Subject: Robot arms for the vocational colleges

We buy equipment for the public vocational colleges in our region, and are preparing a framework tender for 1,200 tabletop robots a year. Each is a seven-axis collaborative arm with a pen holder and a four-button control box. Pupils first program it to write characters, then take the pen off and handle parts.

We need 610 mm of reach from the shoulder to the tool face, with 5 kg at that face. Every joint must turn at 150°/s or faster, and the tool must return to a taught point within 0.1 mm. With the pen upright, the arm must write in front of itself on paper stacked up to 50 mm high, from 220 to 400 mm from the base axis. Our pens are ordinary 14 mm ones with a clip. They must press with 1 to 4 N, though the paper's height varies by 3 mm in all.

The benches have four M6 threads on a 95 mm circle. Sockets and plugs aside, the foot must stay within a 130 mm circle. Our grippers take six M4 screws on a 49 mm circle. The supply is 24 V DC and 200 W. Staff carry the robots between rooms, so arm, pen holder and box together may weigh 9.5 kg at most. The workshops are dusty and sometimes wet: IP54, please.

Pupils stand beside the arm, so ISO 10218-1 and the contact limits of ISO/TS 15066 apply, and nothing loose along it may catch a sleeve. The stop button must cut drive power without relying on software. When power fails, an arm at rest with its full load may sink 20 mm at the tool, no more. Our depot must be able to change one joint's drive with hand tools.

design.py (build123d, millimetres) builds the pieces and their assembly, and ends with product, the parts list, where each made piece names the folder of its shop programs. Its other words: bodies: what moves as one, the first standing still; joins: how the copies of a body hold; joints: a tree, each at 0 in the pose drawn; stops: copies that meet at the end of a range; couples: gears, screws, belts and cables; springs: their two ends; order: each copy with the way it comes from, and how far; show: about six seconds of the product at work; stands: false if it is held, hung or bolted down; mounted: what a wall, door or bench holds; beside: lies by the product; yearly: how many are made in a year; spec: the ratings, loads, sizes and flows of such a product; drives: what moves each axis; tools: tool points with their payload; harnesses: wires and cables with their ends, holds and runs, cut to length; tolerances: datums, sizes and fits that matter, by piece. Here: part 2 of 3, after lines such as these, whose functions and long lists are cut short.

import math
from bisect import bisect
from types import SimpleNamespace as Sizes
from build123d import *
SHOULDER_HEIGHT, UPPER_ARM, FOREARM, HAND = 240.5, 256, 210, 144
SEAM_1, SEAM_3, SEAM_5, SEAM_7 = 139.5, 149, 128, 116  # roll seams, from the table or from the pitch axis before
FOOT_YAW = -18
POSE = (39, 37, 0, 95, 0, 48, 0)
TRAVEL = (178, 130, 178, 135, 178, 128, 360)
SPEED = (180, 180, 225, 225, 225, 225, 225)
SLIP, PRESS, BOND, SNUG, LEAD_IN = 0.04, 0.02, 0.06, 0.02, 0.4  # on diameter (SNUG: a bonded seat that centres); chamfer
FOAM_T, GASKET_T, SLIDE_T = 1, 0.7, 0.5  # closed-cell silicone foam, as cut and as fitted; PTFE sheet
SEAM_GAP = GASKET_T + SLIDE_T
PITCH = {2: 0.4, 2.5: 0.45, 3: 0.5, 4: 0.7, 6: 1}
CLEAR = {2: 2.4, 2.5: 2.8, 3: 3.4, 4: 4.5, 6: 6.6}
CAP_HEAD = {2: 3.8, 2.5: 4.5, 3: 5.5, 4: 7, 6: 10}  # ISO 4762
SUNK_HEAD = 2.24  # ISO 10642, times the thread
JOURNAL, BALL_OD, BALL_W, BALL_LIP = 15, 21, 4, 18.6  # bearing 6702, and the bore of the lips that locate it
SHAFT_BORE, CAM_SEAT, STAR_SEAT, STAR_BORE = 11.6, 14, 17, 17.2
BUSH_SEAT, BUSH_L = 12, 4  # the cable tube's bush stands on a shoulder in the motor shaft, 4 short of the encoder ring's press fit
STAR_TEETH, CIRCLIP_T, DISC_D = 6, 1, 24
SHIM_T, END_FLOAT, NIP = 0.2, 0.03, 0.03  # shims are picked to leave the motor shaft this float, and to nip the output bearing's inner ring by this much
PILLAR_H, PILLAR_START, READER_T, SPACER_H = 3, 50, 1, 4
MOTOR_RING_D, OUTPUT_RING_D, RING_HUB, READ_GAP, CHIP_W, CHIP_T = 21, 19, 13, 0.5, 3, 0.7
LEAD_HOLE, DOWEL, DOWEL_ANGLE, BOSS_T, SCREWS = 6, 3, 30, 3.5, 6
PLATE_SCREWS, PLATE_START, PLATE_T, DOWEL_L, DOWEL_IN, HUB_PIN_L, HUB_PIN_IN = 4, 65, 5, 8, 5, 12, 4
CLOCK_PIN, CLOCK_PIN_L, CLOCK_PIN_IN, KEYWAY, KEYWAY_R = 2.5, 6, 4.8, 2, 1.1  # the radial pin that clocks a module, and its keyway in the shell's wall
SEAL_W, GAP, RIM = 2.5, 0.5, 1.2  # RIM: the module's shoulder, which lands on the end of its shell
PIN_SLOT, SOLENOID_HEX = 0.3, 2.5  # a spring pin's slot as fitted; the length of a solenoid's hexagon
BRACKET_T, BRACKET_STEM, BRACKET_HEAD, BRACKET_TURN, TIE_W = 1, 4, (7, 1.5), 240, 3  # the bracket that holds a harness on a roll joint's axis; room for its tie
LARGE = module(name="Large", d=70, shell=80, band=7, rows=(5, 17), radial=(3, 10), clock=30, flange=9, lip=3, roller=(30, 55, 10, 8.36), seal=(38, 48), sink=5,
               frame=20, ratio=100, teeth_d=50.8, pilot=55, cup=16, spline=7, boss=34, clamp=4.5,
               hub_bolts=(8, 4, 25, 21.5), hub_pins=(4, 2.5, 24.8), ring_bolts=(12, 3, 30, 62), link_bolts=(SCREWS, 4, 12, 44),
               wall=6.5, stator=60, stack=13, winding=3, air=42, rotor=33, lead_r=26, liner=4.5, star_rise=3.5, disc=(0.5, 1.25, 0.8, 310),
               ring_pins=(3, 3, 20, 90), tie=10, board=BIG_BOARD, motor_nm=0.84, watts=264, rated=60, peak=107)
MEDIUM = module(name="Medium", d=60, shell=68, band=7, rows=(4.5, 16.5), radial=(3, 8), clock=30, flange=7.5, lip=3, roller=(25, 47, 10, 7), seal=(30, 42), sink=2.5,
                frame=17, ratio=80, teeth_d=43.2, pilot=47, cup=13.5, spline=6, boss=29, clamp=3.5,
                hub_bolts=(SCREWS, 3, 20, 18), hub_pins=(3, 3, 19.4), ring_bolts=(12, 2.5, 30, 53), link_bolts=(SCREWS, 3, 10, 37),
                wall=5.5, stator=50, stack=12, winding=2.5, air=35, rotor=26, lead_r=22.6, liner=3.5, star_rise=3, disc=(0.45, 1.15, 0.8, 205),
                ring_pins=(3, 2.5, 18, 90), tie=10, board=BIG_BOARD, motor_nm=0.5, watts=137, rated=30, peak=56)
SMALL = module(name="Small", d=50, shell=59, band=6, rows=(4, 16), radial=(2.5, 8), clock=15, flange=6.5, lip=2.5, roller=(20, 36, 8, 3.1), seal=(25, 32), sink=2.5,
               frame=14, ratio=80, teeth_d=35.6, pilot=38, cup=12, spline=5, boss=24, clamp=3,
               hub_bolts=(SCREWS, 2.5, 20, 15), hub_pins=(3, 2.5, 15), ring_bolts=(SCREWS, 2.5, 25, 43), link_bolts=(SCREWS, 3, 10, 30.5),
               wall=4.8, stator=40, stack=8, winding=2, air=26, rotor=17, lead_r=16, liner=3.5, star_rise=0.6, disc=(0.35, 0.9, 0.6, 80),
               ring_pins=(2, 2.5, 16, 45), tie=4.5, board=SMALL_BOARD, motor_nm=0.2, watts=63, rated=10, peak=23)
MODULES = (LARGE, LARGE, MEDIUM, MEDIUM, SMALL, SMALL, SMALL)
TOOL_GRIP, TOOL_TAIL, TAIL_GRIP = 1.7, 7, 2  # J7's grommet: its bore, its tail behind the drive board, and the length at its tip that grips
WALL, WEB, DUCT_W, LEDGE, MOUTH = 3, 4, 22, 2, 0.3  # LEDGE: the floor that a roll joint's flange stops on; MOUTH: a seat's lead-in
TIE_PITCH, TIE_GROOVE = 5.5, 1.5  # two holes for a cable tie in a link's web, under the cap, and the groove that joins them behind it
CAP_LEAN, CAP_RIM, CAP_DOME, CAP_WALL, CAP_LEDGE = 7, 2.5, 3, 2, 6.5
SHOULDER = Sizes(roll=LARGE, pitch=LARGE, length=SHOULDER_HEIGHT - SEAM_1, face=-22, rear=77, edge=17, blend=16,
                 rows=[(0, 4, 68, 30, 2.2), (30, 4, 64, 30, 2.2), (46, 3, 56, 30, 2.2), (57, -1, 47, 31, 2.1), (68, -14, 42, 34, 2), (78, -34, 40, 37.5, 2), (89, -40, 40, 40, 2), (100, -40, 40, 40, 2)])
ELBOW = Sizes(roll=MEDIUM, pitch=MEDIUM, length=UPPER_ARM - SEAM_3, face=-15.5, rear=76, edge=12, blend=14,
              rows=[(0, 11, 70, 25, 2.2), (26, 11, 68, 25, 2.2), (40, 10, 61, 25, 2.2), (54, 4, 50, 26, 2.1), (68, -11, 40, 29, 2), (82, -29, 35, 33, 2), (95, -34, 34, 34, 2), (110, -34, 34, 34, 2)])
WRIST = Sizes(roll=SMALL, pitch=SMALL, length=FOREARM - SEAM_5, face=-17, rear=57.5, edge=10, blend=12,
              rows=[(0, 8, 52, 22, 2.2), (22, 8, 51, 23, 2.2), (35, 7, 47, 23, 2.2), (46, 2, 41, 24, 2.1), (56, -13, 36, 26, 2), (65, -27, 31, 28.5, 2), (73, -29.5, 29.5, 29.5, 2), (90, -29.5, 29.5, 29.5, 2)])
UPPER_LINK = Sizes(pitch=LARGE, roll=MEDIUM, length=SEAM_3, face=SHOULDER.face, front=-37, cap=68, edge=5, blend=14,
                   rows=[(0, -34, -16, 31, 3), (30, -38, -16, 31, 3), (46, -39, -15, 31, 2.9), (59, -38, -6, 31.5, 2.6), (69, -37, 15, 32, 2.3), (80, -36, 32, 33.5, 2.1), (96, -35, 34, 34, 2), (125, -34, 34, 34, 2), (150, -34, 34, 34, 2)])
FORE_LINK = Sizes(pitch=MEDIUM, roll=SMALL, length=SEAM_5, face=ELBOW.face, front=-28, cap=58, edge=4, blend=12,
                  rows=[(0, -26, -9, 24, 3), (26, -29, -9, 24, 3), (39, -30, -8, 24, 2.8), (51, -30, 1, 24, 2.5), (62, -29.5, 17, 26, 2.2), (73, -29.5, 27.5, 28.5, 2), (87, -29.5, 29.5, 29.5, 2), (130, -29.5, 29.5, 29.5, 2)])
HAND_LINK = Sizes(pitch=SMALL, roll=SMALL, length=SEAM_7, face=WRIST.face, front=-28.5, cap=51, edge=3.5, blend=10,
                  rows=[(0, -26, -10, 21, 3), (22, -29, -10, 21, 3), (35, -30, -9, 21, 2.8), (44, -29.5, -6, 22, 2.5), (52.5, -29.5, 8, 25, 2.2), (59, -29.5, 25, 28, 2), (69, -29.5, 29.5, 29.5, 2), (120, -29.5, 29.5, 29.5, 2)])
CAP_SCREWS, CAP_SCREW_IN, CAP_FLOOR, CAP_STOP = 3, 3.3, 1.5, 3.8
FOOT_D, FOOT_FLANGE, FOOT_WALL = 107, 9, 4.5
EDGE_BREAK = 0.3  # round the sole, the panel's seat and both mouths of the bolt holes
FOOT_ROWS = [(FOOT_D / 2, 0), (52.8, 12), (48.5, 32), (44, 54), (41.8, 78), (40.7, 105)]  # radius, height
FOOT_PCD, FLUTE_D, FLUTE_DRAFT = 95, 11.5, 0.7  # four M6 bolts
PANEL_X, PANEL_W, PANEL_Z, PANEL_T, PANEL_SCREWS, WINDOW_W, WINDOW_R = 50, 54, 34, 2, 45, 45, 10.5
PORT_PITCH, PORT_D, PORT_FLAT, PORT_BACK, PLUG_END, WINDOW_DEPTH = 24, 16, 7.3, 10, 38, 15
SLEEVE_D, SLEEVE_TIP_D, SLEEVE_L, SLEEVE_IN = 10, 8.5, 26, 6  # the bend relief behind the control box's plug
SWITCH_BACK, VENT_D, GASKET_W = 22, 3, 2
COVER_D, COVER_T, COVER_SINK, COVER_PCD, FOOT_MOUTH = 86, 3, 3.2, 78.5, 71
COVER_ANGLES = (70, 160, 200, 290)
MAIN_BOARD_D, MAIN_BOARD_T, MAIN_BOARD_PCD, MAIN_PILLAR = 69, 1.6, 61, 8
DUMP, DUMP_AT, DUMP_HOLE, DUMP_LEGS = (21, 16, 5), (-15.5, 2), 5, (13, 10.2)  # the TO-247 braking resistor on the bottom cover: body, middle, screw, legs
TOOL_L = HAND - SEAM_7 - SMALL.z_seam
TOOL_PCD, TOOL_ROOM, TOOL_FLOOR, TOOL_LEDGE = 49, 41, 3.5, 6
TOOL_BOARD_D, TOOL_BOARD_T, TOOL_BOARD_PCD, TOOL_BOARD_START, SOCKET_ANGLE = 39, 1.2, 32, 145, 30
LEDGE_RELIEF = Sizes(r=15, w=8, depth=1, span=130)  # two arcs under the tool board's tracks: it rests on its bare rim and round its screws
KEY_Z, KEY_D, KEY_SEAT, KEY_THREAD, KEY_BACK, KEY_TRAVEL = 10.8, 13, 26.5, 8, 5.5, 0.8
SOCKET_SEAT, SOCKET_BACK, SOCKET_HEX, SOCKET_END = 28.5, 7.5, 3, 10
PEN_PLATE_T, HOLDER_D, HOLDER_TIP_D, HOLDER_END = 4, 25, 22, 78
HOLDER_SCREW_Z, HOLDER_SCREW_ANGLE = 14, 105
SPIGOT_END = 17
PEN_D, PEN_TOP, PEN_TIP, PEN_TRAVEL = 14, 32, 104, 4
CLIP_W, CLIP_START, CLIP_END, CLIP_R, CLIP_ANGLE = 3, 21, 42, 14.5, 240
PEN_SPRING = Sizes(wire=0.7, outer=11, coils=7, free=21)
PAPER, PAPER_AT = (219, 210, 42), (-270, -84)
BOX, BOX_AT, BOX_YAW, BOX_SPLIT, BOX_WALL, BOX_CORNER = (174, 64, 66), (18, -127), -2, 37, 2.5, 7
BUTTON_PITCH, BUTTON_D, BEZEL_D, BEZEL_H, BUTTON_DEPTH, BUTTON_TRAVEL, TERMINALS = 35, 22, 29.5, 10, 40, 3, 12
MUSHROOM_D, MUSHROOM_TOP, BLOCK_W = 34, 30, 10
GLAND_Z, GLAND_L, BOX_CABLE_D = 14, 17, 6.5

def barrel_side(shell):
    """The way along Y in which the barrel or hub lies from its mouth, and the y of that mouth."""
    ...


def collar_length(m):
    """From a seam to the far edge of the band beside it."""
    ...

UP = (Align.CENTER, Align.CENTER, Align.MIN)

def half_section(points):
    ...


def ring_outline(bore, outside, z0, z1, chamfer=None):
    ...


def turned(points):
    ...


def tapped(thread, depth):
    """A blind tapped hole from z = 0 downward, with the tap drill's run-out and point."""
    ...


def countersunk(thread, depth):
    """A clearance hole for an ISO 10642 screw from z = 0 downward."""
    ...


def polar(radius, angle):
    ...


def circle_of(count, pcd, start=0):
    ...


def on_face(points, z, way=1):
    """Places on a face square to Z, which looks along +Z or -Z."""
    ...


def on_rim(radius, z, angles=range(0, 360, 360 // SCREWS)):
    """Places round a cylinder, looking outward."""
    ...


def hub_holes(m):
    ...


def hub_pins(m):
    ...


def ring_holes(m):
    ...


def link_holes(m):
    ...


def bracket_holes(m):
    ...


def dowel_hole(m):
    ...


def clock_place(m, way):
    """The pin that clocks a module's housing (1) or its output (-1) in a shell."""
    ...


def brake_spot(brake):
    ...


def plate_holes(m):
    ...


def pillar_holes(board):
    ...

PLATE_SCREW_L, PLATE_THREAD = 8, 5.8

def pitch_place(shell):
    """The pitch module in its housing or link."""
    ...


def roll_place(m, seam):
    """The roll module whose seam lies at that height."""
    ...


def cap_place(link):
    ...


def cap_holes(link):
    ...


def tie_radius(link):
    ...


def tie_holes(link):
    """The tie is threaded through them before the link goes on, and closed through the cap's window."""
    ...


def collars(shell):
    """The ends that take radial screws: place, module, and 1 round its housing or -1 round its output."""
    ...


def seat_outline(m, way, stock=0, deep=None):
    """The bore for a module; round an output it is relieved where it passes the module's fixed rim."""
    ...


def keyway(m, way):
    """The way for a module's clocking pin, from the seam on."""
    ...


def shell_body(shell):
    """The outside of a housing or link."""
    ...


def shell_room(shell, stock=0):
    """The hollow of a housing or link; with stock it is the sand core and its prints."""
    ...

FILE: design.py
def make_shell(shell):
    with BuildPart() as casting:
        add(shell_body(shell))
        add(shell_room(shell), mode=Mode.SUBTRACT)
        for place, m, way in collars(shell):
            with Locations(*[place * spot for spot in on_rim(m.groove_r, m.rows[way > 0])]):
                add(countersunk(m.radial[0], 6), mode=Mode.SUBTRACT)
            with Locations(place):
                add(keyway(m, way), mode=Mode.SUBTRACT)
        if barrel_side(shell)[0] < 0:
            m, hub = shell.pitch, pitch_place(shell)
            with Locations(*[hub * spot for spot in on_face(link_holes(m), 0)]):
                Hole(CLEAR[m.link_bolts[1]] / 2, WEB + 0.5)
            with Locations(hub * Pos(dowel_hole(m))):
                Hole((DOWEL + SNUG) / 2, WEB + 0.5)
            with Locations(*[hub * spot for spot in on_face(tie_holes(shell), 0)]):
                Hole(TIE_W / 2, WEB + 0.5)
            with BuildSketch(hub * Pos(0, tie_radius(shell))):
                SlotCenterToCenter(TIE_PITCH, TIE_W)
            extrude(amount=-TIE_GROOVE, mode=Mode.SUBTRACT)
            with Locations(*[cap_place(shell) * spot for spot in on_face(cap_holes(shell), 0)]):
                add(tapped(2, CAP_THREAD), mode=Mode.SUBTRACT)
    return casting.part


CAP_SCREW_L, CAP_THREAD = 6, 4.8


def make_cap(link):
    r, lip, top = link.cap / 2, link.cap / 2 - CAP_LEDGE - 0.6, CAP_RIM + CAP_DOME
    with BuildPart() as cap:
        with BuildSketch(Plane.XZ):
            with BuildLine():
                Polyline((lip - 1.4, CAP_RIM - 0.7), (lip - 1.2, -2), (lip - 0.1, -2), (lip, 0), (r, 0), (r - 0.03, CAP_RIM - 0.8))
                RadiusArc((r - 0.03, CAP_RIM - 0.8), (r - 0.8, CAP_RIM), -0.9)
                TangentArc((0, top), (r - 0.8, CAP_RIM), tangent=(1, 0))
                Line((0, top), (0, top - CAP_WALL))
                TangentArc((0, top - CAP_WALL), (lip - 1.4, CAP_RIM - 0.7), tangent=(1, 0))
            make_face()
        revolve(axis=Axis.Z)
        with Locations(*cap_holes(link)):
            Cylinder(CAP_STOP / 2, 2 * GASKET_T)
            add(turned([(0, -1), (CLEAR[2] / 2, -1), (CLEAR[2] / 2, CAP_FLOOR), (2.15, CAP_FLOOR), (2.3, top), (0, top)]), mode=Mode.SUBTRACT)
    return cap.part


def make_ring_gasket(outside, bore, holes=(), thickness=FOAM_T):
    with BuildPart() as gasket:
        with BuildSketch():
            Circle(outside / 2)
            Circle(bore / 2, mode=Mode.SUBTRACT)
            if holes:
                with Locations(*holes):
                    Circle(CAP_STOP / 2 + 0.1, mode=Mode.SUBTRACT)
        extrude(amount=thickness)
    return gasket.part


def make_cap_gasket(link):
    return make_ring_gasket(link.cap, link.cap - 2 * CAP_LEDGE, cap_holes(link))


# ================================================================ Foot
PANEL = Plane((PANEL_X, 0, PANEL_Z), x_dir=(0, 1, 0), z_dir=(1, 0, 0)).location
# The two large coupling rings stand on a diagonal, with 15 mm for a finger between them
PORTS = {name: (u * PORT_PITCH / 2, v * PORT_PITCH / 2) for name, u, v in (("io", 1, 1), ("switch", -1, 1), ("power", -1, -1), ("lan", 1, -1))}
PANEL_HOLES = [(u * PANEL_SCREWS / 2, v * PANEL_SCREWS / 2) for u, v in ((1, 1), (-1, 1), (-1, -1), (1, -1))]
FOOT_HOLES = circle_of(4, FOOT_PCD, 45)
COVER_HOLES = [polar(COVER_PCD / 2, a) for a in COVER_ANGLES]
MAIN_BOARD_HOLES = circle_of(4, MAIN_BOARD_PCD, 45)
DUMP_SCREW = (DUMP_AT[0] + DUMP_HOLE, DUMP_AT[1])
DUMP_PADS = [(DUMP_AT[0] - DUMP_LEGS[0], DUMP_AT[1] + side * DUMP_LEGS[1] / 2) for side in (1, -1)]
FOOT_NECK, COVER_SEAT, PANEL_THREAD = SEAM_1 - collar_length(LARGE), COVER_SINK + GASKET_T, 5


def foot_body(stock=0):
    """The outside of the foot, with the band's groove left solid; stock is added on the top, the sole and the panel's seat."""
    top, r = SEAM_1 - SEAM_GAP / 2 + stock, LARGE.shell / 2
    with BuildPart() as body:
        with BuildSketch(Plane.XZ):
            with BuildLine():
                Spline(*FOOT_ROWS, (r + 0.25, FOOT_NECK))
                Polyline((r + 0.25, FOOT_NECK), (r, top), (0, top), (0, -stock), *([(FOOT_D / 2 + stock / 20, -stock)] if stock else []), FOOT_ROWS[0])
            make_face()
        revolve(axis=Axis.Z)
        half, high = PANEL_W / 2 + 0.5, PANEL_Z + PANEL_W / 2 + 1
        with BuildSketch(Plane.YZ.offset(25)) as boss:
            Polygon((-half - 1.5, -stock), (half + 1.5, -stock), (half, high), (-half, high), align=None)
            fillet(boss.vertices().group_by(Axis.Y)[-1], 6)
        extrude(amount=FOOT_D / 2)
        split(bisect_by=Plane((PANEL_X + stock / 2, 0, high), z_dir=(1, 0, stock / 40)), keep=Keep.BOTTOM)
        with BuildSketch(Plane.XY.offset(FOOT_FLANGE)):
            with PolarLocations(FOOT_PCD / 2 + 5, 4, 45):
                SlotCenterToCenter(10, FLUTE_D)
        extrude(amount=FOOT_NECK - 2 * FOOT_FLANGE, taper=-FLUTE_DRAFT, mode=Mode.SUBTRACT)
    return body.part


def foot_room(stock=0):
    seat = LARGE.d / 2 - 2
    with BuildPart() as room:
        with BuildSketch(Plane.XZ):
            with BuildLine():
                wall = Spline(*[(r - FOOT_WALL, z) for r, z in FOOT_ROWS[1:]], (LARGE.shell / 2 - FOOT_WALL + 0.3, FOOT_NECK - 6))
                Polyline(wall @ 1, (seat, FOOT_NECK - 1), (0, FOOT_NECK - 1), (0, -15), (FOOT_MOUTH / 2, -15), (FOOT_MOUTH / 2, FOOT_FLANGE), (FOOT_ROWS[1][0] - 2 * FOOT_WALL, FOOT_FLANGE), wall @ 0)
            make_face()
        revolve(axis=Axis.Z)
        split(bisect_by=Plane.YZ.offset(PANEL_X - 8.5), keep=Keep.BOTTOM)
        with BuildSketch(Plane.XY.offset(FOOT_FLANGE - 1)):
            with PolarLocations(FOOT_PCD / 2 + 5, 4, 45):
                SlotCenterToCenter(10, FLUTE_D + 2 * FOOT_WALL)
        extrude(amount=SEAM_1, mode=Mode.SUBTRACT)
        with Locations(roll_place(LARGE, SEAM_1)):
            add(turned(seat_outline(LARGE, 1, stock)))
    return room.part


def foot_flats(body):
    """The sole and the panel's seat, which are milled."""
    flats = body.faces().filter_by(GeomType.PLANE)
    return flats.sort_by(Axis.Z)[0], flats.sort_by(Axis.X)[-1]


def make_foot():
    bolt = CLEAR[6] / 2
    with BuildPart() as foot:
        add(foot_body())
        sole, seat = foot_flats(foot.part)
        chamfer(sole.edges() + seat.edges(), EDGE_BREAK)
        add(foot_room(), mode=Mode.SUBTRACT)
        revolve(half_section(ring_outline(2 * LARGE.groove_r, FOOT_D, FOOT_NECK, FOOT_NECK + LARGE.band)), Axis.Z, mode=Mode.SUBTRACT)
        Cylinder(COVER_D / 2 + 0.25, COVER_SINK, align=UP, mode=Mode.SUBTRACT)
        Cylinder(FOOT_MOUTH / 2 + GASKET_W, COVER_SEAT, align=UP, mode=Mode.SUBTRACT)
        with BuildSketch(PANEL):
            RectangleRounded(WINDOW_W + 2 * GASKET_W, WINDOW_W + 2 * GASKET_W, WINDOW_R + GASKET_W)
        extrude(amount=-GASKET_T, mode=Mode.SUBTRACT)
        with BuildSketch(PANEL):
            RectangleRounded(WINDOW_W, WINDOW_W, WINDOW_R)
        extrude(amount=-WINDOW_DEPTH, mode=Mode.SUBTRACT)
        with Locations(*FOOT_HOLES):
            add(turned([(0, 0), (bolt + EDGE_BREAK, 0), (bolt, EDGE_BREAK), (bolt, FOOT_FLANGE - EDGE_BREAK), (bolt + EDGE_BREAK, FOOT_FLANGE), (0, FOOT_FLANGE)]), mode=Mode.SUBTRACT)
        with Locations(*COVER_HOLES):
            Hole(1.5, FOOT_FLANGE + 0.5)
        with Locations(*[PANEL * Pos(p) for p in PANEL_HOLES]):
            add(tapped(3, PANEL_THREAD), mode=Mode.SUBTRACT)
        with Locations(*[roll_place(LARGE, SEAM_1) * spot for spot in on_rim(LARGE.groove_r, LARGE.rows[1])]):
            add(countersunk(LARGE.radial[0], 6), mode=Mode.SUBTRACT)
        with Locations(roll_place(LARGE, SEAM_1)):
            add(keyway(LARGE, 1), mode=Mode.SUBTRACT)
    return foot.part


def make_bottom_cover():
    with BuildPart() as cover:
        Cylinder(COVER_D / 2, COVER_T, align=UP)
        with Locations(*on_face(COVER_HOLES, 0, -1)):
            add(countersunk(3, COVER_T), mode=Mode.SUBTRACT)
        with Locations(*MAIN_BOARD_HOLES):
            Hole(1.25)
        with Locations(DUMP_SCREW):
            Hole(1.5)
    return cover.part


def make_dump_resistor():
    """It lies on the bottom cover, which takes its heat; its legs are bent up into the controller."""
    with BuildPart() as resistor:
        Box(*DUMP, align=UP)
        with Locations((DUMP_HOLE, 0)):
            Hole(CLEAR[3] / 2)
        with Locations(*[(-DUMP_LEGS[0], side * DUMP_LEGS[1] / 2, 2) for side in (1, -1)]):
            Cylinder(0.6, MAIN_PILLAR + MAIN_BOARD_T - 1, align=UP)
            Box(4, 1, 0.8, align=(Align.MIN, Align.CENTER, Align.MIN))
    return resistor.part


def make_cover_gasket():
    return make_ring_gasket(FOOT_MOUTH + 2 * GASKET_W, FOOT_MOUTH)


def port_sketch(play=0):
    """A socket's barrel, with the flat that keeps it from turning in the panel."""
    with BuildSketch(mode=Mode.PRIVATE) as barrel:
        Circle(PORT_D / 2 + play)
        split(bisect_by=Plane.YZ.offset(PORT_FLAT + play), keep=Keep.BOTTOM)
    return barrel.sketch


def make_port_panel():
    with BuildPart() as panel:
        with BuildSketch():
            RectangleRounded(PANEL_W, PANEL_W, 5)
            Circle(VENT_D / 2, mode=Mode.SUBTRACT)
            with Locations(*PORTS.values()):
                add(port_sketch(0.1), mode=Mode.SUBTRACT)
            with Locations(PORTS["switch"]):
                Circle(PORT_D / 2 + 0.1, mode=Mode.SUBTRACT)
            with Locations(*PANEL_HOLES):
                Circle(CLEAR[3] / 2, mode=Mode.SUBTRACT)
        extrude(amount=PANEL_T)
    return panel.part


def make_panel_gasket():
    with BuildPart() as gasket:
        with BuildSketch():
            RectangleRounded(WINDOW_W + 2 * GASKET_W, WINDOW_W + 2 * GASKET_W, WINDOW_R + GASKET_W)
            RectangleRounded(WINDOW_W, WINDOW_W, WINDOW_R, mode=Mode.SUBTRACT)
        extrude(amount=FOAM_T)
    return gasket.part


def make_controller_board():
    with BuildPart() as laminate:
        Cylinder(MAIN_BOARD_D / 2, MAIN_BOARD_T, align=UP)
        with Locations(*MAIN_BOARD_HOLES):
            Hole(1.35)
        with Locations(*DUMP_PADS):
            Hole(0.65)
    return laminate.part


def make_panel_socket(pins, m12=False):
    """A round socket for a 16 mm hole, GX16 or M12 to IEC 61076-2-101; its flange lies behind the panel."""
    with BuildPart() as socket:
        revolve(half_section([(0, -PORT_BACK), (5.5, -PORT_BACK), (5.5, -7.5), (8, -7.5), (8, -2.5), (9.5, -2.5), (9.5, 0), (0, 0)]), Axis.Z)
        extrude(port_sketch(), 11.5, (0, 0, 1))
        revolve(half_section(ring_outline(*((8.1, 12) if m12 else (0, 13.2)), 1, 12)), Axis.Z, mode=Mode.SUBTRACT)
        with Locations(*on_face(circle_of(pins, 5 if m12 else 7.6), 4.5 if m12 else 1)):
            Cylinder(0.5 if m12 else 0.75, 7, align=UP, mode=Mode.SUBTRACT if m12 else Mode.ADD)
    return socket.part


def make_nut(thread, flats, height):
    with BuildPart() as nut:
        with BuildSketch():
            RegularPolygon(flats / 2, 6, major_radius=False)
            Circle(thread / 2, mode=Mode.SUBTRACT)
        extrude(amount=height)
    return nut.part


def make_power_switch():
    return turned([(0, -SWITCH_BACK), (6, -SWITCH_BACK), (6, -PORT_BACK), (PORT_D / 2, -PORT_BACK), (PORT_D / 2, PANEL_T), (9, PANEL_T), (9, PANEL_T + 1.5, 0.7), (6.05, PANEL_T + 1.5), (6.05, -4), (0, -4)])


def make_power_key():
    return turned([(0, -2), (6, -2), (6, PANEL_T + 1.5, 0.3), (0, PANEL_T + 1.5)])


def make_io_plug():
    """A ribbed coupling ring, and a cable clamp with two screws."""
    with BuildPart() as plug:
        revolve(half_section([(0, 9), (5, 9), (5, 1), (6.45, 1), (6.45, 11.5), (PORT_D / 2, 11.5), (PORT_D / 2, 4.5), (9.5, 4.5, 0.5), (9.5, 14, 0.5), (7.5, 14), (7.5, 16), (8.5, 16, 0.4), (8.5, 27),
                              (6.5, 31), (7.5, 31, 0.4), (7.5, PLUG_END, 0.6), (0, PLUG_END)]), Axis.Z)
        with Locations((0, 0, 4)):
            with PolarLocations(9.5, 24):
                Box(0.8, 1, 10.5, align=UP, mode=Mode.SUBTRACT)
        for z in (19, 21.5, 24):
            revolve(half_section(ring_outline(16, 18, z, z + 1)), Axis.Z, mode=Mode.SUBTRACT)
        with Locations((0, 0, PLUG_END - 3.5)):
            Box(18, 6, 5)
            with GridLocations(13.6, 0, 2, 1):
                Cylinder(2, 5.5, rotation=(-90, 0, 0), align=UP)
        with Locations((0, 0, PLUG_END)):
            Hole(SLEEVE_D / 2, SLEEVE_IN)
    return plug.part


def make_plug_sleeve():
    """The plug's cable clamp squeezes it on the cable."""
    return turned([(BOX_CABLE_D / 2, -SLEEVE_IN), (SLEEVE_D / 2, -SLEEVE_IN), (SLEEVE_D / 2, SLEEVE_IN), (SLEEVE_TIP_D / 2, SLEEVE_L, 0.5), (BOX_CABLE_D / 2, SLEEVE_L)])


# ================================================================ Tool end (in the frame of its module) and pen holder
KEYS = (270, 90)
TOOL_HOLES = circle_of(SCREWS, TOOL_PCD)
TOOL_BOARD_HOLES = circle_of(2, TOOL_BOARD_PCD, TOOL_BOARD_START)
RELIEF_ANGLES = (TOOL_BOARD_START - 90, TOOL_BOARD_START + 90)
HOLDER_SCREW = on_rim(HOLDER_D / 2, HOLDER_SCREW_Z, [HOLDER_SCREW_ANGLE])
SPIGOT_SCREW = on_rim(PEN_D / 2, HOLDER_SCREW_Z, [HOLDER_SCREW_ANGLE])
TOOL_THREAD, HOLDER_THREAD, LEDGE_THREAD = 7.5, 8, 3.5


def tool_end_outline():
    m, end = SMALL, SMALL.z_seam - SEAM_GAP / 2
    floor, ledge = TOOL_FLOOR - TOOL_L, TOOL_LEDGE - TOOL_L
    return [(0, -TOOL_L), (m.shell / 2, -TOOL_L, 0.5), (m.shell / 2, end, 0.3), (m.relief_r, end), (m.relief_r, m.flange), (m.d / 2, m.flange, MOUTH), (m.d / 2, 0),
            (TOOL_ROOM / 2, 0, 0.3), (TOOL_ROOM / 2, ledge), (TOOL_BOARD_PCD / 2 - 3, ledge), (TOOL_BOARD_PCD / 2 - 3, floor), (0, floor)]


def make_tool_end():
    m, z = SMALL, KEY_Z - TOOL_L
    with BuildPart() as end:
        revolve(half_section(tool_end_outline()), Axis.Z)
        revolve(half_section(ring_outline(2 * m.groove_r, m.shell + 1, m.rows[0] - m.band / 2, m.rows[0] + m.band / 2)), Axis.Z, mode=Mode.SUBTRACT)
        with Locations(*on_rim(m.groove_r, m.rows[0])):
            add(countersunk(m.radial[0], 6), mode=Mode.SUBTRACT)
        with Locations(*on_face(TOOL_HOLES, -TOOL_L, -1)):
            add(tapped(4, TOOL_THREAD), mode=Mode.SUBTRACT)
        with Locations(*on_face(TOOL_BOARD_HOLES, TOOL_LEDGE - TOOL_L)):
            add(tapped(2, LEDGE_THREAD), mode=Mode.SUBTRACT)
        with BuildSketch(Plane.XY.offset(TOOL_LEDGE - TOOL_L)):
            for angle in RELIEF_ANGLES:
                with BuildLine(mode=Mode.PRIVATE):
                    path = CenterArc((0, 0), LEDGE_RELIEF.r, angle - LEDGE_RELIEF.span / 2, LEDGE_RELIEF.span)
                SlotArc(path, LEDGE_RELIEF.w)
        extrude(amount=-LEDGE_RELIEF.depth, mode=Mode.SUBTRACT)
        for angles, seat in ((KEYS, KEY_SEAT), ([SOCKET_ANGLE], SOCKET_SEAT)):
            with Locations(*on_rim(m.shell / 2, z, angles)):
                CounterBoreHole(KEY_THREAD / 2, KEY_D / 2, m.shell / 2 - seat, 10)
        add(keyway(m, -1), mode=Mode.SUBTRACT)
    return end.part


def make_key_switch():
    """Four notches in its bezel take the lugs of a tube spanner."""
    r = KEY_D / 2
    with BuildPart() as switch:
        revolve(half_section([(0, -KEY_BACK), (KEY_THREAD / 2, -KEY_BACK), (KEY_THREAD / 2, 0), (r - 0.2, 0), (r - 0.2, 3.5, 0.3), (r - 0.95, 3.5), (r - 0.95, 0.5), (0, 0.5)]), Axis.Z)
        with Locations((0, 0, 3.5)):
            with PolarLocations(r, 4):
                Box(3, 1.5, 2.4, mode=Mode.SUBTRACT)
    return switch.part


def make_key():
    return turned([(0, 0.5 + KEY_TRAVEL), (KEY_D / 2 - 1, 0.5 + KEY_TRAVEL), (KEY_D / 2 - 1, 4.2, 0.5), (0, 4.2)])


def make_tool_board():
    with BuildPart() as laminate:
        with BuildSketch():
            Circle(TOOL_BOARD_D / 2)
            with Locations(*TOOL_BOARD_HOLES):
                Circle(1.1, mode=Mode.SUBTRACT)
        extrude(amount=TOOL_BOARD_T)
    return laminate.part


def make_tool_socket():
    """An M8 x 1 pin receptacle to IEC 61076-2-104, with a hexagon that stands clear of the tool end."""
    with BuildPart() as socket:
        revolve(half_section([(0, -SOCKET_BACK), (KEY_THREAD / 2, -SOCKET_BACK), (KEY_THREAD / 2, SOCKET_END, 0.4), (2.8, SOCKET_END), (2.8, SOCKET_HEX), (0, SOCKET_HEX)]), Axis.Z)
        add(make_nut(KEY_THREAD, 10, SOCKET_HEX))
        with Locations(*on_face([(0, 0), *circle_of(5, 3.4)], SOCKET_HEX)):
            Cylinder(0.3, 5, align=UP)
    return socket.part


def pen_plate_outline():
    return [(0, 0), (SMALL.shell / 2, 0, 0.3), (SMALL.shell / 2, PEN_PLATE_T, 0.8), ((PEN_D - SLIP) / 2, PEN_PLATE_T), ((PEN_D - SLIP) / 2, SPIGOT_END, LEAD_IN), (0, SPIGOT_END)]


def make_pen_plate():
    with BuildPart() as plate:
        revolve(half_section(pen_plate_outline()), Axis.Z)
        with Locations(*on_face(TOOL_HOLES, PEN_PLATE_T)):
            add(countersunk(4, PEN_PLATE_T), mode=Mode.SUBTRACT)
        with Locations(*SPIGOT_SCREW):
            add(tapped(2.5, HOLDER_THREAD), mode=Mode.SUBTRACT)
    return plate.part


def pen_barrel_outline():
    top, bore = PEN_PLATE_T, PEN_D / 2
    return [(bore, top, 0.3), (HOLDER_D / 2, top, 0.3), (HOLDER_D / 2, CLIP_END + 8), (HOLDER_TIP_D / 2, HOLDER_END, 1), (bore, HOLDER_END, 0.3)]


def make_pen_barrel():
    with BuildPart() as barrel:
        revolve(half_section(pen_barrel_outline()), Axis.Z)
        with BuildSketch(Plane.YZ):
            SlotOverall(2 * CLIP_END, CLIP_W + 0.4, rotation=90)
        extrude(amount=HOLDER_D, mode=Mode.SUBTRACT)
        with Locations(*HOLDER_SCREW):
            add(countersunk(2.5, 7), mode=Mode.SUBTRACT)
    return barrel.part


def make_pen():
    """Its clip runs in the barrel's slot, and its tail stops on the plate."""
    r, tail = PEN_D / 2 - 0.08, SPIGOT_END + PEN_TRAVEL
    with BuildPart() as pen:
        revolve(half_section([(0, tail), (4, tail, 0.5), (4, PEN_TOP), (r, PEN_TOP), (r, PEN_TIP - 18), (3, PEN_TIP - 14), (0.9, PEN_TIP - 13), (0.9, PEN_TIP - 3), (0.3, PEN_TIP), (0, PEN_TIP)]), Axis.Z)
        with BuildSketch(Plane.YZ):
            with Locations((0, (PEN_TOP + 1 + CLIP_END) / 2)):
                SlotOverall(CLIP_END - PEN_TOP - 1, CLIP_W, rotation=90)
        extrude(amount=CLIP_R)
        with BuildSketch(Plane.YZ.offset(CLIP_R)):
            with Locations((0, (CLIP_START + CLIP_END) / 2)):
                SlotOverall(CLIP_END - CLIP_START, CLIP_W, rotation=90)
        extrude(amount=-2.5)
    return pen.part


def make_pen_spring():
    with BuildPart() as spring:
        revolve(half_section(ring_outline(PEN_SPRING.outer - 2 * PEN_SPRING.wire, PEN_SPRING.outer, 0, PEN_TOP - SPIGOT_END)), Axis.Z)
    return spring.part


def make_paper():
    with BuildPart() as ream:
        Box(*PAPER, align=UP)
    return ream.part


# ================================================================ Control box, bought as a four-way station for 22 mm buttons
BOX_SCREWS = [(u * (BOX[0] / 2 - BOX_CORNER), v * (BOX[1] / 2 - BOX_CORNER)) for u in (-1, 1) for v in (-1, 1)]
BUTTONS = [((k - 1.5) * BUTTON_PITCH, 0) for k in range(4)]
GLAND = Pos(BOX[0] / 2, 0, GLAND_Z) * Rot(0, 90, 0)


def make_box_half(lid):
    z0, z1 = (BOX_SPLIT, BOX[2]) if lid else (0, BOX_SPLIT)
    with BuildPart() as half:
        with BuildSketch(Plane.XY.offset(z0)):
            RectangleRounded(*BOX[:2], 4)
        extrude(amount=z1 - z0)
        fillet(half.edges().group_by(Axis.Z)[-lid], 2)
        with BuildSketch(Plane.XY.offset(z0 + BOX_WALL * (not lid))):
            Rectangle(BOX[0] - 2 * BOX_WALL, BOX[1] - 2 * BOX_WALL)
            with Locations(*BOX_SCREWS):
                RectangleRounded(2 * BOX_CORNER, 2 * BOX_CORNER, 3, mode=Mode.SUBTRACT)
        extrude(amount=z1 - z0 - BOX_WALL, mode=Mode.SUBTRACT)
        with Locations(*on_face(BOX_SCREWS, z1)):
            CounterBoreHole(CLEAR[4] / 2, 4.1, 7) if lid else Hole(2, 12)
        if lid:
            with Locations(*BUTTONS):
                Hole(BUTTON_D / 2 + 0.15)
        else:
            with Locations(GLAND):
                Hole(6.1, BOX_WALL + 0.5)
            knockouts = [Pos(x, v * BOX[1] / 2, GLAND_Z) * Rot(-90 * v, 0, 0) for x in (-BUTTON_PITCH, BUTTON_PITCH) for v in (-1, 1)]
            with Locations(Pos(-BOX[0] / 2, 0, GLAND_Z) * Rot(0, -90, 0), *knockouts):
                add(turned(ring_outline(19, 21, -0.8, 1)), mode=Mode.SUBTRACT)
    return half.part


def make_button_body(contacts=1):
    with BuildPart() as body:
        revolve(half_section([(0, -18), (BUTTON_D / 2, -18), (BUTTON_D / 2, 0), (BEZEL_D / 2 + 0.5, 0), (BEZEL_D / 2 + 0.5, 4), (8.05, 4), (8.05, -5 - BUTTON_TRAVEL), (0, -5 - BUTTON_TRAVEL)]), Axis.Z)
        with BuildSketch(Plane.XY.offset(-BUTTON_DEPTH)):
            Rectangle(contacts * BLOCK_W, TERMINALS + 7)
            Circle(BUTTON_D / 2 - 1, mode=Mode.INTERSECT)
        extrude(amount=BUTTON_DEPTH - 18)
    return body.part


def make_button_bezel():
    return turned([(11.5, 4), (BEZEL_D / 2, 4), (BEZEL_D / 2, BEZEL_H, 1.2), (11.5, BEZEL_H)])


def make_button_face():
    return turned([(0, -5), (8, -5), (8, 4 + BUTTON_TRAVEL), (11.25, 4 + BUTTON_TRAVEL), (11.25, BEZEL_H + 0.5, 0.5), (0, BEZEL_H + 0.5)])


def make_mushroom():
    r = MUSHROOM_D / 2
    with BuildPart() as head:
        with BuildSketch(Plane.XZ):
            with BuildLine():
                Polyline((0, MUSHROOM_TOP), (0, -5), (8, -5), (8, BEZEL_H + BUTTON_TRAVEL), (13.5, BEZEL_H + BUTTON_TRAVEL), (13.5, 21), (r, 22), (r, MUSHROOM_TOP - 4))
                TangentArc((0, MUSHROOM_TOP), (r, MUSHROOM_TOP - 4), tangent=(1, 0))
            make_face()
        revolve(axis=Axis.Z)
    return head.part


def make_gland():
    bore = BOX_CABLE_D / 2
    with BuildPart() as gland:
        revolve(half_section([(bore + 0.7, -8), (6, -8), (6, 0), (7, 0), (7, 8), (8, 8, 0.5), (8, GLAND_L, 3), (bore, GLAND_L), (bore, GLAND_L - 6), (bore + 0.7, GLAND_L - 6)]), Axis.Z)
        add(make_nut(12, 16, 4))
    return gland.part


# ================================================================ Fasteners
def make_screw(standard, thread, length):
    r = thread / 2
    head, top, key = {"ISO4762": ([(r, 0), (CAP_HEAD[thread] / 2, 0), (CAP_HEAD[thread] / 2, thread, 0.1 * thread)], thread, 0.8 * thread),
                      "ISO10642": ([(r, r - SUNK_HEAD * r), (SUNK_HEAD * r, 0)], 0, 0.63 * thread),
                      "ISO7380": ([(r, 0), (1.9 * r, 0), (1.9 * r, 0.2 * r), (1.5 * r, 0.7 * r), (0.85 * r, 1.1 * r)], 1.1 * r, 0.63 * thread),
                      "ISO7045": ([(r, 0), (thread, 0), (thread, 0.7 * r), (1.2 * r, 1.6 * r)], 1.6 * r, 0)}[standard]
    with BuildPart() as screw:
        revolve(half_section([(0, -length), (r, -length, 0.12 * thread), *head, (0, top)]), Axis.Z)
        with BuildSketch(Plane.XY.offset(top)):
            if key:
                RegularPolygon(round(key * 2) / 4, 6, major_radius=False)
            else:
                Rectangle(thread, 0.5)
                Rectangle(0.5, thread)
        extrude(amount=-0.45 * thread, mode=Mode.SUBTRACT)
    return screw.part

def make_standoff(thread, height):
    with BuildPart() as standoff:
        with BuildSketch():
            RegularPolygon(thread, 6, major_radius=False)
        extrude(amount=height)
        Cylinder(thread / 2, 3, align=(Align.CENTER, Align.CENTER, Align.MAX))
        with Locations((0, 0, height)):
            Hole(thread / 2, height - 0.6)
    return standoff.part


def make_spring_pin(d, length):
    """ISO 8752, drawn closed into its hole."""
    with BuildPart() as pin:
        revolve(half_section([(0.3 * d, 0), ((d + PRESS) / 2, 0, 0.3), ((d + PRESS) / 2, length, 0.3), (0.3 * d, length)]), Axis.Z)
        with Locations((d / 2, 0, 0)):
            Box(d, PIN_SLOT, length, align=UP, mode=Mode.SUBTRACT)
    return pin.part


def make_dowel(d, length):
    return turned([(0, 0), (d / 2, 0, d / 10), (d / 2, length, d / 10), (0, length)])


# ================================================================ Where every copy goes
PLACES, BODIES, PIECES, JOINS, JOINTS, COUPLES, DRIVES, STOPS, ORDER = {}, {"foot": []}, {}, [], [], [], [], [], []
LINKS = ("foot", "shoulder", "upper arm", "elbow", "forearm", "wrist", "hand", "tool")
FOOT = Rot(0, 0, FOOT_YAW)
FRAMES = [FOOT]
for number, reach in enumerate((SHOULDER_HEIGHT, UPPER_ARM, FOREARM)):
    FRAMES.append(FRAMES[-1] * Pos(0, 0, reach) * Rot(0, 0, POSE[2 * number]))
    FRAMES.append(FRAMES[-1] * Rot(0, -POSE[2 * number + 1], 0))
FRAMES.append(FRAMES[-1] * Rot(0, 0, POSE[6]))
SHELLS = {"Shoulder housing": SHOULDER, "Upper arm link": UPPER_LINK, "Elbow housing": ELBOW, "Forearm link": FORE_LINK, "Wrist housing": WRIST, "Hand link": HAND_LINK}
SEATS = [roll_place(LARGE, SEAM_1), pitch_place(SHOULDER), roll_place(MEDIUM, SEAM_3), pitch_place(ELBOW), roll_place(SMALL, SEAM_5), pitch_place(WRIST), roll_place(SMALL, SEAM_7)]
CASES = [frame * seat for frame, seat in zip(FRAMES, SEATS)]
OUTPUTS = [case * Rot(0, 0, -angle) for case, angle in zip(CASES, POSE)]
TOOL = OUTPUTS[6]
PEN = FRAMES[7] * Pos(0, 0, HAND) * Rot(0, 0, CLIP_ANGLE)
STATION = Pos(*BOX_AT, 0) * Rot(0, 0, BOX_YAW)


def point(frame, x=0, y=0, z=0):
    return [round(v, 4) for v in (frame * Pos(x, y, z)).position]


def heading(frame, x=0, y=0, z=0):
    return [round(v, 7) for v in (frame * Pos(x, y, z)).position - frame.position]


def made(name, material, finish, folder=None, **more):
    PIECES[name] = {"folder": folder or name.lower().replace(" ", "_"), "material": material, "finish": finish, **more}
    return name


def bought(name, what, material, finish, grams, **more):
    PIECES[name] = {"bought": what, "material": material, "finish": finish, "grams": grams, **more}
    return name


def screw(standard, thread, length, grade="", **more):
    name = {"ISO4762": "Cap", "ISO10642": "Countersunk", "ISO7380": "Button head", "ISO7045": "Pan head"}[standard] + f" screw M{thread}x{length}"
    PIECES[name] = {"bought": f"{standard} M{thread}x{length} {grade}".strip(), **more}
    return name


def thread_of(male, d, pitch, z0, z1, at=(0, 0)):
    return {"male": male, "d": d, "pitch": pitch, "from": [*at, z0], "to": [*at, z1]}


def standoff(thread, height):
    return bought(f"Standoff M{thread}x{height}", f"male-female hexagon standoff M{thread} x {height} + 3, brass", "brass", "brass", round(0.026 * thread ** 2 * height, 1),
                  threads=[thread_of(True, thread, PITCH[thread], 0, -3), thread_of(False, thread, PITCH[thread], height, 0.6)])


def dowel(d, length):
    return bought(f"Dowel {d}x{length}", f"hardened dowel pin ISO 8734, {d} m6 x {length}", "hardened steel", "bright steel", round(0.006 * d * d * length, 1))


def spring_pin(d, length):
    return bought(f"Spring pin {d}x{length}", f"slotted spring pin ISO 8752, heavy duty, {d} x {length}", "spring steel", "blackened steel", round(0.004 * d * d * length, 1))


def shim(name, bore, outside):
    return bought(name, f"shim ring {bore} x {outside} x {SHIM_T}, steel, from a set in steps of 0.02", "steel", "bright steel", round(0.006 * (outside ** 2 - bore ** 2) * SHIM_T, 2))


def fit(piece, body, *places):
    """Places copies of a piece on a body, and gives their names."""
    before = len(PLACES.setdefault(piece, []))
    PLACES[piece] += places
    names = [f"{piece}-{before + k + 1}" for k in range(len(places))]
    BODIES.setdefault(body, []).extend(names)
    return names


def put(names, frame, way=1, travel=40):
    return {"put": names, "from": heading(frame, z=way), "travel": travel}


def drive_in(piece, body, frame, spots, travel=40):
    """Steps that fit screws; those that stand parallel go in together. All screws in the arm have a locking patch on the thread."""
    places = [frame * spot for spot in spots]
    steps = [put([name], place, 1, travel) for name, place in zip(fit(piece, body, *places), places)]
    return steps if math.dist(steps[0]["from"], steps[-1]["from"]) > 0.01 else [{**steps[0], "put": [s["put"][0] for s in steps]}]


def join(one, other, how):
    JOINS.append([one[0], other[0], how])


def slide(name, on, frame, travel, *pairs, **more):
    """A key, button, pin or pen that goes in along -Z of its frame, with the pairs that stop it."""
    JOINTS.append({"name": name, "type": "slide", "on": on, "moves": name, "at": point(frame), "axis": heading(frame, z=-1), "range": [0, travel], **more})
    STOPS.extend({"joint": name, "at": at, "between": pair} for at, pair in zip((travel, 0), pairs))


# Estimated masses in grams: crossed roller rings, circular spline, flexspline, wave generator, stator, rotor
GRAMS = {"Large": (48, 72, 107, 40, 84, 165, 50), "Medium": (38, 52, 68, 28, 48, 105, 34), "Small": (18, 23, 39, 17, 25, 52, 16)}


def fit_module(j):
    """Builds joint module j on the bench, and gives the copies that its wiring needs."""
    m, case, out, fixed, driven, axis = MODULES[j], CASES[j], OUTPUTS[j], LINKS[j], LINKS[j + 1], f"J{j + 1}"
    rotor_body, size, grams, board, brake = f"{axis} rotor", m.name, GRAMS[m.name], m.board, m.brake
    roller = "crossed roller bearing {} x {} x {}, {} kN".format(*m.roller)
    reducer = f"strain wave reducer, short cup hollow component set {m.frame}, {m.ratio} to 1, {m.rated} N m"
    motor = f"frameless torque motor {m.stator} x {m.stack}, bore {m.rotor}, {m.motor_nm} N m, 24 V {m.watts} W"
    ball, solenoid = "sealed ball bearing 6702, 15 x 21 x 4", f"tubular pin solenoid 24 V {brake.watts} W, spring-extended, stroke {brake.stroke}, axial leads"
    at = lambda z: case * Pos(0, 0, z)

    def ball_bearing(z):
        return fit(bought("Motor bearing inner ring", ball, "bearing steel", "bright steel", 1.4), rotor_body, at(z)) + fit(bought("Motor bearing outer ring", ball, "bearing steel", "bright steel", 2.1), fixed, at(z))

    housing = fit(made(f"{size} motor housing", "aluminium 6061-T6", "black anodised"), fixed, case)
    stator = fit(bought(f"{size} stator", motor, "electrical steel and copper", "copper", grams[5]), fixed, case)
    shaft = fit(made(f"{size} motor shaft", "stainless steel 303", "stainless steel"), rotor_body, case)
    rotor = fit(bought(f"{size} rotor", motor, "steel and NdFeB", "nickel", grams[6]), rotor_body, case)
    bush = fit(bought(f"{board.name} tube bush", f"PTFE-lined wrapped bush {m.tube} x {BUSH_SEAT} x {BUSH_L}", "bronze", "bronze", 0.6), rotor_body, at(m.z_bush))
    disc = bought(f"{size} brake spring", f"disc spring washer {STAR_BORE} x {DISC_D} x {m.disc[0]}, {m.disc[3]} N", "spring steel", "blackened steel", round(1.7 * m.disc[0], 1), flexible=True)
    star = fit(made(f"{brake.name} star", "spring steel", "blackened steel"), rotor_body, at(m.z_star))
    clip = fit(bought("Brake circlip", "shaft circlip DIN 471 17 x 1", "spring steel", "blackened steel", 0.8, flexible=True), rotor_body, at(m.z_star + brake.t))
    spindle = [{"put": shaft}, put(rotor, case), put(bush, case), put(fit(disc, rotor_body, at(m.z_disc)), case), put(star, case), put(clip, case)]
    front, rear = ball_bearing(m.z_front_ball), ball_bearing(m.z_rear_ball)
    plate = fit(made(f"{size} rear plate", "aluminium 6061-T6", "black anodised"), fixed, case)
    liner = fit(bought(f"Lead grommet {m.liner}", f"push-in rubber grommet for a {LEAD_HOLE} mm bore, {m.liner} long", "rubber", "black rubber", 0.1), fixed, case * Pos(board.phase_x, m.lead_r, m.z_back))
    motor_ring = fit(bought("Motor encoder ring", f"magnetic encoder ring {MOTOR_RING_D} x {JOURNAL} on a steel hub, 16 bit", "steel and ferrite", "black", 2.4), rotor_body, at(m.z_back))
    seat = case * Pos(*brake_spot(brake), m.z_back)
    coil = fit(bought(f"{brake.name} solenoid", solenoid, "steel and copper", "zinc steel", 2.5 * brake.watts, threads=[thread_of(True, brake.nose, brake.pitch, 0, -4)]), fixed, seat)
    pin = fit(bought(f"{brake.name} pin", solenoid, "hardened steel", "bright steel", round(0.125 * brake.pin ** 2, 1)), f"{axis} brake pin", seat)
    slide(f"{axis} brake pin", fixed, seat, brake.stroke, pin + coil, pin + coil, holds_by=coil + pin)  # held back by the powered coil, and thrown by a spring inside it
    steps = [{"put": housing}, put(front, case), put(stator, case), {"group": f"{axis} spindle", "steps": spindle}, put([f"@{axis} spindle"], case, 1, 50), put(rear, case),
             put(fit(shim("Motor bearing shim", BALL_LIP, BALL_OD), fixed, at(m.z_rear_ball + BALL_W)), case),
             put(plate, case), *drive_in(screw("ISO4762", 2, PLATE_SCREW_L), fixed, case, on_face(plate_holes(m), m.z_back)), put(liner, case), put(motor_ring, case), put(coil + pin, case)]

    def clock_pin(body, frame, way):
        place = frame * clock_place(m, way) * Pos(0, 0, -CLOCK_PIN_IN)
        return put(fit(dowel(CLOCK_PIN, CLOCK_PIN_L), body, place), place, 1, 12)

    cam = fit(bought(f"{size} wave generator", reducer, "bearing steel", "bright steel", grams[4]), rotor_body, case)
    flexspline = fit(bought(f"{size} flexspline", reducer, "alloy steel", "bright steel", grams[3]), driven, out)
    clamp = fit(made(f"{size} clamp ring", "steel C45", "blackened steel"), driven, out)
    pins = fit(dowel(m.hub_pins[1], HUB_PIN_L), driven, *[out * spot for spot in on_face(hub_pins(m), m.z_journal - HUB_PIN_IN)])
    nose = fit(made(f"{size} bearing housing", "aluminium 7075-T6", "black anodised"), fixed, case)
    seal = fit(bought(f"{size} lip seal", f"narrow rotary lip seal for reducer bearings {m.seal[0]} x {m.seal[1]} x {SEAL_W}, NBR", "rubber NBR", "black rubber", 1), fixed, case)
    rings = fit(bought(f"{size} output bearing inner ring", roller, "bearing steel", "bright steel", grams[0]), driven, out)
    rings += fit(bought(f"{size} output bearing outer ring", roller, "bearing steel", "bright steel", grams[1]), fixed, case)
    flange = fit(made(f"{size} output flange", "aluminium 7075-T6", "black anodised"), driven, out)
    tube = fit(made(f"{size} cable tube", "stainless steel 304", "stainless steel"), driven, out)
    grommet = fit(bought(f"{board.name} tube grommet", f"push-in rubber grommet for a {m.bore} mm bore", "rubber", "black rubber", 0.1), driven, out * Pos(0, 0, m.recess))
    nose_pin = clock_pin(fixed, case, 1)
    flange_pin = put(fit(dowel(DOWEL, DOWEL_L), driven, out * Pos(*dowel_hole(m), DOWEL_IN - DOWEL_L)), case, -1) if j % 2 else clock_pin(driven, out, -1)
    JOINS.extend([name, *flexspline, "press"] for name in pins)
    join(pins[:1], clamp, "press")
    spline = fit(bought(f"{size} circular spline", reducer, "ductile iron", "grey steel", grams[2]), fixed, case)
    middle = fit(made(f"{size} gear housing", "aluminium 7075-T6", "black anodised"), fixed, case)
    count, *pin_size, start = m.ring_pins  # their slots look outward, square to the load, and they stop on the motor housing
    keys = fit(spring_pin(*pin_size), fixed, *[at(m.z_motor - pin_size[1]) * spot for spot in PolarLocations(m.ring_bolts[3] / 2, count, start)])
    JOINS.extend([name, other, "press"] for name in keys for other in spline + middle + nose)
    steps += [put(cam, case, -1), put(spline, case, -1),
              {"group": f"{axis} cup", "steps": [{"put": flexspline}, put(clamp, case), put(pins, case, -1)]}, put([f"@{axis} cup"], case, -1),
              put(fit(shim(f"{size} output shim", m.roller[0], m.boss), driven, out * Pos(0, 0, m.z_boss)), case, -1),
              put(middle, case, -1), put(rings, case, -1), put(nose, case, -1), put(keys, case, -1),
              *drive_in(screw("ISO4762", *m.ring_bolts[1:3], "12.9"), fixed, case, on_face(ring_holes(m), m.z_nose + m.sink, -1)), put(seal, case, -1), nose_pin,
              {"group": f"{axis} output", "steps": [{"put": flange}, flange_pin, put(tube, case)]}, put([f"@{axis} output"], case, -1, 85),
              *drive_in(screw("ISO4762", *m.hub_bolts[1:3]), driven, out, on_face(hub_holes(m), m.recess, -1)), put(grommet, case, -1)]
    if j % 2:
        anchor = [f"{list(SHELLS)[j]}-1"]
    else:
        face, thread = out * Rot(0, 0, BRACKET_TURN) * Rot(180, 0, 0), m.link_bolts[1]
        anchor = fit(made(f"{size} tie bracket", "stainless steel 304", "stainless steel"), driven, face)
        steps += [put(anchor, face), *drive_in(screw("ISO7380", thread, 2 * thread), driven, face, on_face(bracket_holes(m), BRACKET_T))]

    # Each drive stores its output ring's run-out, which is mapped against the motor's encoder on the test bench
    output_ring = fit(bought(f"{board.name} output encoder ring", f"magnetic encoder ring {OUTPUT_RING_D} x {m.tube} on a steel hub, absolute 18 bit", "steel and ferrite", "black", 2.4), driven, out * Pos(0, 0, m.z_back))
    reader = fit(bought(f"{board.name} encoder reader", f"dual magnetic encoder reader plate {board.d}, SPI, 3.3 V", "FR4", "green plastic", 4), fixed, at(m.z_reader))
    drive = fit(made(f"{board.name} drive board", "FR4", "green plastic"), fixed, at(m.z_board))
    kind, bore = ("Tool", f"{TOOL_GRIP}, tail {TOOL_TAIL}") if driven == "tool" else (board.name, board.grip)
    eye = fit(bought(f"{kind} board grommet", f"soft strain relief grommet, bore {bore}, for a {board.hole} mm hole in a {board.t} mm panel", "rubber", "black rubber", 0.1), fixed, at(m.z_board))
    pillars = pillar_holes(board)
    steps += [*drive_in(standoff(2, PILLAR_H), fixed, case, on_face(pillars, m.z_back)), put(reader, case),
              *drive_in(standoff(2, SPACER_H), fixed, case, on_face(pillars, m.z_reader + READER_T)), put(output_ring, case),
              {"group": f"{axis} drive", "steps": [{"put": drive}, put(eye, case)]}, put([f"@{axis} drive"], case),
              *drive_in(screw("ISO7045", 2, 4), fixed, case, on_face(pillars, m.z_top))]
    for one, other, how in ((stator, housing, "glue"), (rotor, shaft, "glue"), (bush, shaft, "press"), (cam, shaft, "glue"), (front, shaft, "glue"), (rear, shaft, "glue"), (seal, nose, "press"),
                            (nose_pin["put"], nose, "press"), (flange_pin["put"], flange, "press"), (liner, plate, "press"),
                            (tube, flange, "press"), (grommet, tube, "press"), (motor_ring, shaft, "press"), (output_ring, tube, "press"), (eye, drive, "snap")):
        join(one, other, how)
    ORDER.append({"group": axis, "steps": steps})
    hinge = {"type": "hinge", "on": fixed, "at": point(case, z=m.z_boss - m.roller[2] / 2), "axis": heading(case, z=-1)}
    JOINTS.insert(j, {"name": axis, "moves": driven, "range": [-TRAVEL[j] - POSE[j], TRAVEL[j] - POSE[j]], **hinge})
    JOINTS.append({"name": rotor_body, "moves": rotor_body, **hinge})
    COUPLES.append({"follows": rotor_body, "drive": axis, "ratio": -m.ratio, "between": cam + flexspline, "unit": True})
    DRIVES.append({"joint": axis, "by": stator + rotor, "rated": m.rated, "peak": m.peak, "speed": SPEED[j], "brake": True})
    return Sizes(stator=stator[0], drive=drive[0], solenoid=coil[0], eye=eye[0], anchor=anchor[0])


def fit_row(m, body, frame, z):
    """A ring of radial screws, and the band that hides it."""
    ORDER.extend(drive_in(screw("ISO10642", *m.radial), body, frame, on_rim(m.groove_r, z), 12))
    ORDER.append({"put": fit(made(f"{m.name} band", "silicone", "black rubber"), body, frame * Pos(0, 0, z)), "in_place": "opened"})


def fit_arm():
    ORDER.append({"put": fit(made("Foot", "aluminium A356", "white paint"), "foot", FOOT)})
    joints = []
    for j, (m, name) in enumerate(zip(MODULES, [*SHELLS, "Tool end"])):
        joints.append(fit_module(j))
        ORDER.append(put([f"@J{j + 1}"], CASES[j], -1, 90))
        fit_row(m, LINKS[j], CASES[j], m.rows[1])
        ring = fit(made(f"{m.name} seam ring", "foam", "light grey foam"), LINKS[j], CASES[j] * Pos(0, 0, m.z_rim - GASKET_T))
        face = fit(made(f"{m.name} slide ring", "PTFE", "white plastic"), LINKS[j], CASES[j] * Pos(0, 0, m.z_rim - SEAM_GAP))
        ORDER.extend([put(ring, CASES[j], -1), put(face, CASES[j], -1)])
        join(ring, [["Foot", *SHELLS][j] + "-1"], "glue")
        shell = fit(made(name, "aluminium A356", "white paint"), LINKS[j + 1], FRAMES[j + 1]) if name in SHELLS else fit_tool_end()
        ORDER.append(put(shell, CASES[j], -1, 90))
        if j % 2:
            ORDER.extend(drive_in(screw("ISO4762", *m.link_bolts[1:3]), LINKS[j + 1], OUTPUTS[j], on_face(link_holes(m), -WEB, -1)))
        else:
            fit_row(m, LINKS[j + 1], OUTPUTS[j], m.rows[0])
    return joints


def fit_caps():
    for j, link in ((2, UPPER_LINK), (4, FORE_LINK), (6, HAND_LINK)):
        seat, size = FRAMES[j] * cap_place(link), link.pitch.name
        ORDER.append(put(fit(made(f"{size} cap gasket", "foam", "black foam"), LINKS[j], seat), seat))
        ORDER.append(put(fit(made(f"{size} cap", "ABS", "black plastic"), LINKS[j], seat * Pos(0, 0, GASKET_T)), seat))
        ORDER.extend(drive_in(screw("ISO7045", 2, CAP_SCREW_L), LINKS[j], seat, on_face(cap_holes(link), GASKET_T + CAP_FLOOR)))


def fit_tool_end():
    steps = [{"put": fit(made("Tool end", "aluminium 6061-T6", "#8f9392 anodised"), "tool", TOOL)}]
    neck, what = [thread_of(True, KEY_THREAD, 0.5, 0, -KEY_BACK)], "sealed lit push button M8 x 0.5, short body, spring return, 1 NO, with four leads"
    for colour, finish, spot in zip(("Blue", "Green"), ("#4f7fe0 plastic", "#35a558 plastic"), on_rim(KEY_SEAT, KEY_Z - TOOL_L, KEYS)):
        frame, body = TOOL * spot, f"{colour.lower()} key"
        switch = fit(bought("Key switch", what, "aluminium", "aluminium", 1.5, threads=neck), "tool", frame)
        key = fit(bought(f"{colour} key", what, "PC", finish, 0.3), body, frame)
        steps.append(put(switch + key, frame))
        slide(body, "tool", frame, KEY_TRAVEL, key + switch, holds_by=switch + key)  # by the return spring inside it
    socket = bought("Tool socket", "sealed circular connector M8, 6 pins, front mount, 30 V, 1.5 A, barrel threaded for the plug's ring", "brass", "nickel", 5,
                    threads=[thread_of(True, KEY_THREAD, 0.5, 0, -SOCKET_BACK)])
    steps.extend(drive_in(socket, "tool", TOOL, on_rim(SOCKET_SEAT, KEY_Z - TOOL_L, [SOCKET_ANGLE])))
    steps.append(put(fit(made("Tool board", "FR4", "green plastic"), "tool", TOOL * Pos(0, 0, TOOL_LEDGE - TOOL_L)), TOOL))
    steps.extend(drive_in(screw("ISO7045", 2, 4), "tool", TOOL, on_face(TOOL_BOARD_HOLES, TOOL_LEDGE + TOOL_BOARD_T - TOOL_L)))
    ORDER.append({"group": "tool end", "steps": steps})
    return ["@tool end"]


def fit_pen():
    barrel, plate = fit(made("Pen barrel", "acetal (POM)", "black plastic"), "tool", PEN), fit(made("Pen plate", "aluminium 6061-T6", "black anodised"), "tool", PEN)
    pen = fit(bought("Pen", "needle-point gel pen with clip, 14 x 97", "PP", "black plastic", 10), "pen", PEN)
    spring = fit(made("Pen spring", "stainless steel 304", "stainless steel"), "tool", PEN * Pos(0, 0, SPIGOT_END))
    ORDER.append({"group": "pen holder", "steps": [{"put": barrel}, put(pen, PEN, -1, 110), put(spring, PEN, -1), put(plate, PEN, -1),
                                                   *drive_in(screw("ISO10642", 2.5, 12, finish="stainless steel"), "tool", PEN, HOLDER_SCREW)]})
    ORDER.extend([put(["@pen holder"], PEN, 1, 10), *drive_in(screw("ISO10642", 4, 10), "tool", PEN, on_face(TOOL_HOLES, PEN_PLATE_T))])
    slide("pen", "tool", PEN * Pos(0, 0, CLIP_END), PEN_TRAVEL, pen + plate, pen + barrel)


def fit_controller():
    panel = FOOT * PANEL
    steps = [{"put": fit(made("Port panel", "aluminium 5052-H32", "black anodised"), "foot", panel)}]
    vent = fit(bought("Sound vent", "self-adhesive water-repellent acoustic mesh 8 mm, IP54", "polyester", "black plastic", 0.02), "foot", panel * Pos(0, 0, -0.3))
    steps.append(put(vent, panel, -1))
    join(vent, steps[0]["put"], "glue")
    male = [thread_of(True, PORT_D, 1, 0, 11.5)]
    nut = bought("Panel nut", "panel nut M16 x 1, 18 across flats", "brass", "nickel", 1.3, threads=[thread_of(False, PORT_D, 1, 0, 2)])
    for port, name, what in (("io", "IO socket", "GX aviation connector, 16 mm panel socket with its own seal, 7 pins, 5 A"), ("power", "Power socket", "circular power connector, 16 mm panel socket with its own seal, 2 pins, 24 V, 20 A"),
                             ("lan", "Ethernet socket", "sealed Ethernet connector M12 D, 4 contacts, rear mount in a 16 mm hole")):
        place = panel * Pos(PORTS[port])
        steps += [put(fit(bought(name, what, "zinc", "nickel", 9, threads=male), "foot", place), panel, -1), put(fit(nut, "foot", place * Pos(0, 0, PANEL_T)), panel)]
    place, what = panel * Pos(PORTS["switch"]), "sealed panel push button 16 mm, latching, flush, 3 A, lit blue"
    switch = fit(bought("Power switch", what, "stainless steel", "stainless steel", 10, threads=[thread_of(True, PORT_D, 1, PANEL_T, -PORT_BACK)]), "foot", place)
    key = fit(bought("Power switch button", what, "PC", "#4f7fe0 plastic", 1), "power button", place)
    slide("power button", "foot", place, 2, key + switch, holds_by=switch + key)  # by the latch and spring inside it
    steps[2:2] = [put(switch + key, panel), put(fit(nut, "foot", place * Pos(0, 0, -2)), panel, -1)]
    ORDER.append(put(fit(made("Panel gasket", "foam", "black foam"), "foot", panel * Pos(0, 0, -GASKET_T)), panel))
    ORDER.extend([{"group": "panel", "steps": steps}, put(["@panel"], panel), *drive_in(screw("ISO7380", 3, 6), "foot", panel, on_face(PANEL_HOLES, PANEL_T))])
    top = COVER_SINK + MAIN_PILLAR
    dump = fit(bought("Braking resistor", "power resistor TO-247, 4.7 ohm, insulated back", "epoxy and ceramic", "black plastic", 4), "foot", FOOT * Pos(*DUMP_AT, COVER_SINK))
    join(dump, ["Controller board-1"], "solder")
    ORDER.append({"group": "controller", "steps": [{"put": fit(made("Bottom cover", "aluminium 5052-H32", "aluminium"), "foot", FOOT * Pos(0, 0, COVER_SINK - COVER_T))},
                                                   put(dump, FOOT), *drive_in(screw("ISO7380", 3, 8), "foot", FOOT, on_face([DUMP_SCREW], COVER_SINK + DUMP[2])),
                                                   *drive_in(standoff(2.5, MAIN_PILLAR), "foot", FOOT, on_face(MAIN_BOARD_HOLES, COVER_SINK)),
                                                   put(fit(made("Controller board", "FR4", "green plastic"), "foot", FOOT * Pos(0, 0, top)), FOOT),
                                                   *drive_in(screw("ISO7045", 2.5, 5), "foot", FOOT, on_face(MAIN_BOARD_HOLES, top + MAIN_BOARD_T))]})
    ORDER.append(put(fit(made("Cover gasket", "foam", "black foam"), "foot", FOOT * Pos(0, 0, COVER_SEAT - FOAM_T)), FOOT, -1))
    ORDER.extend([put(["@controller"], FOOT, -1), *drive_in(screw("ISO10642", 3, 8), "foot", FOOT, on_face(COVER_HOLES, COVER_SINK - COVER_T, -1))])
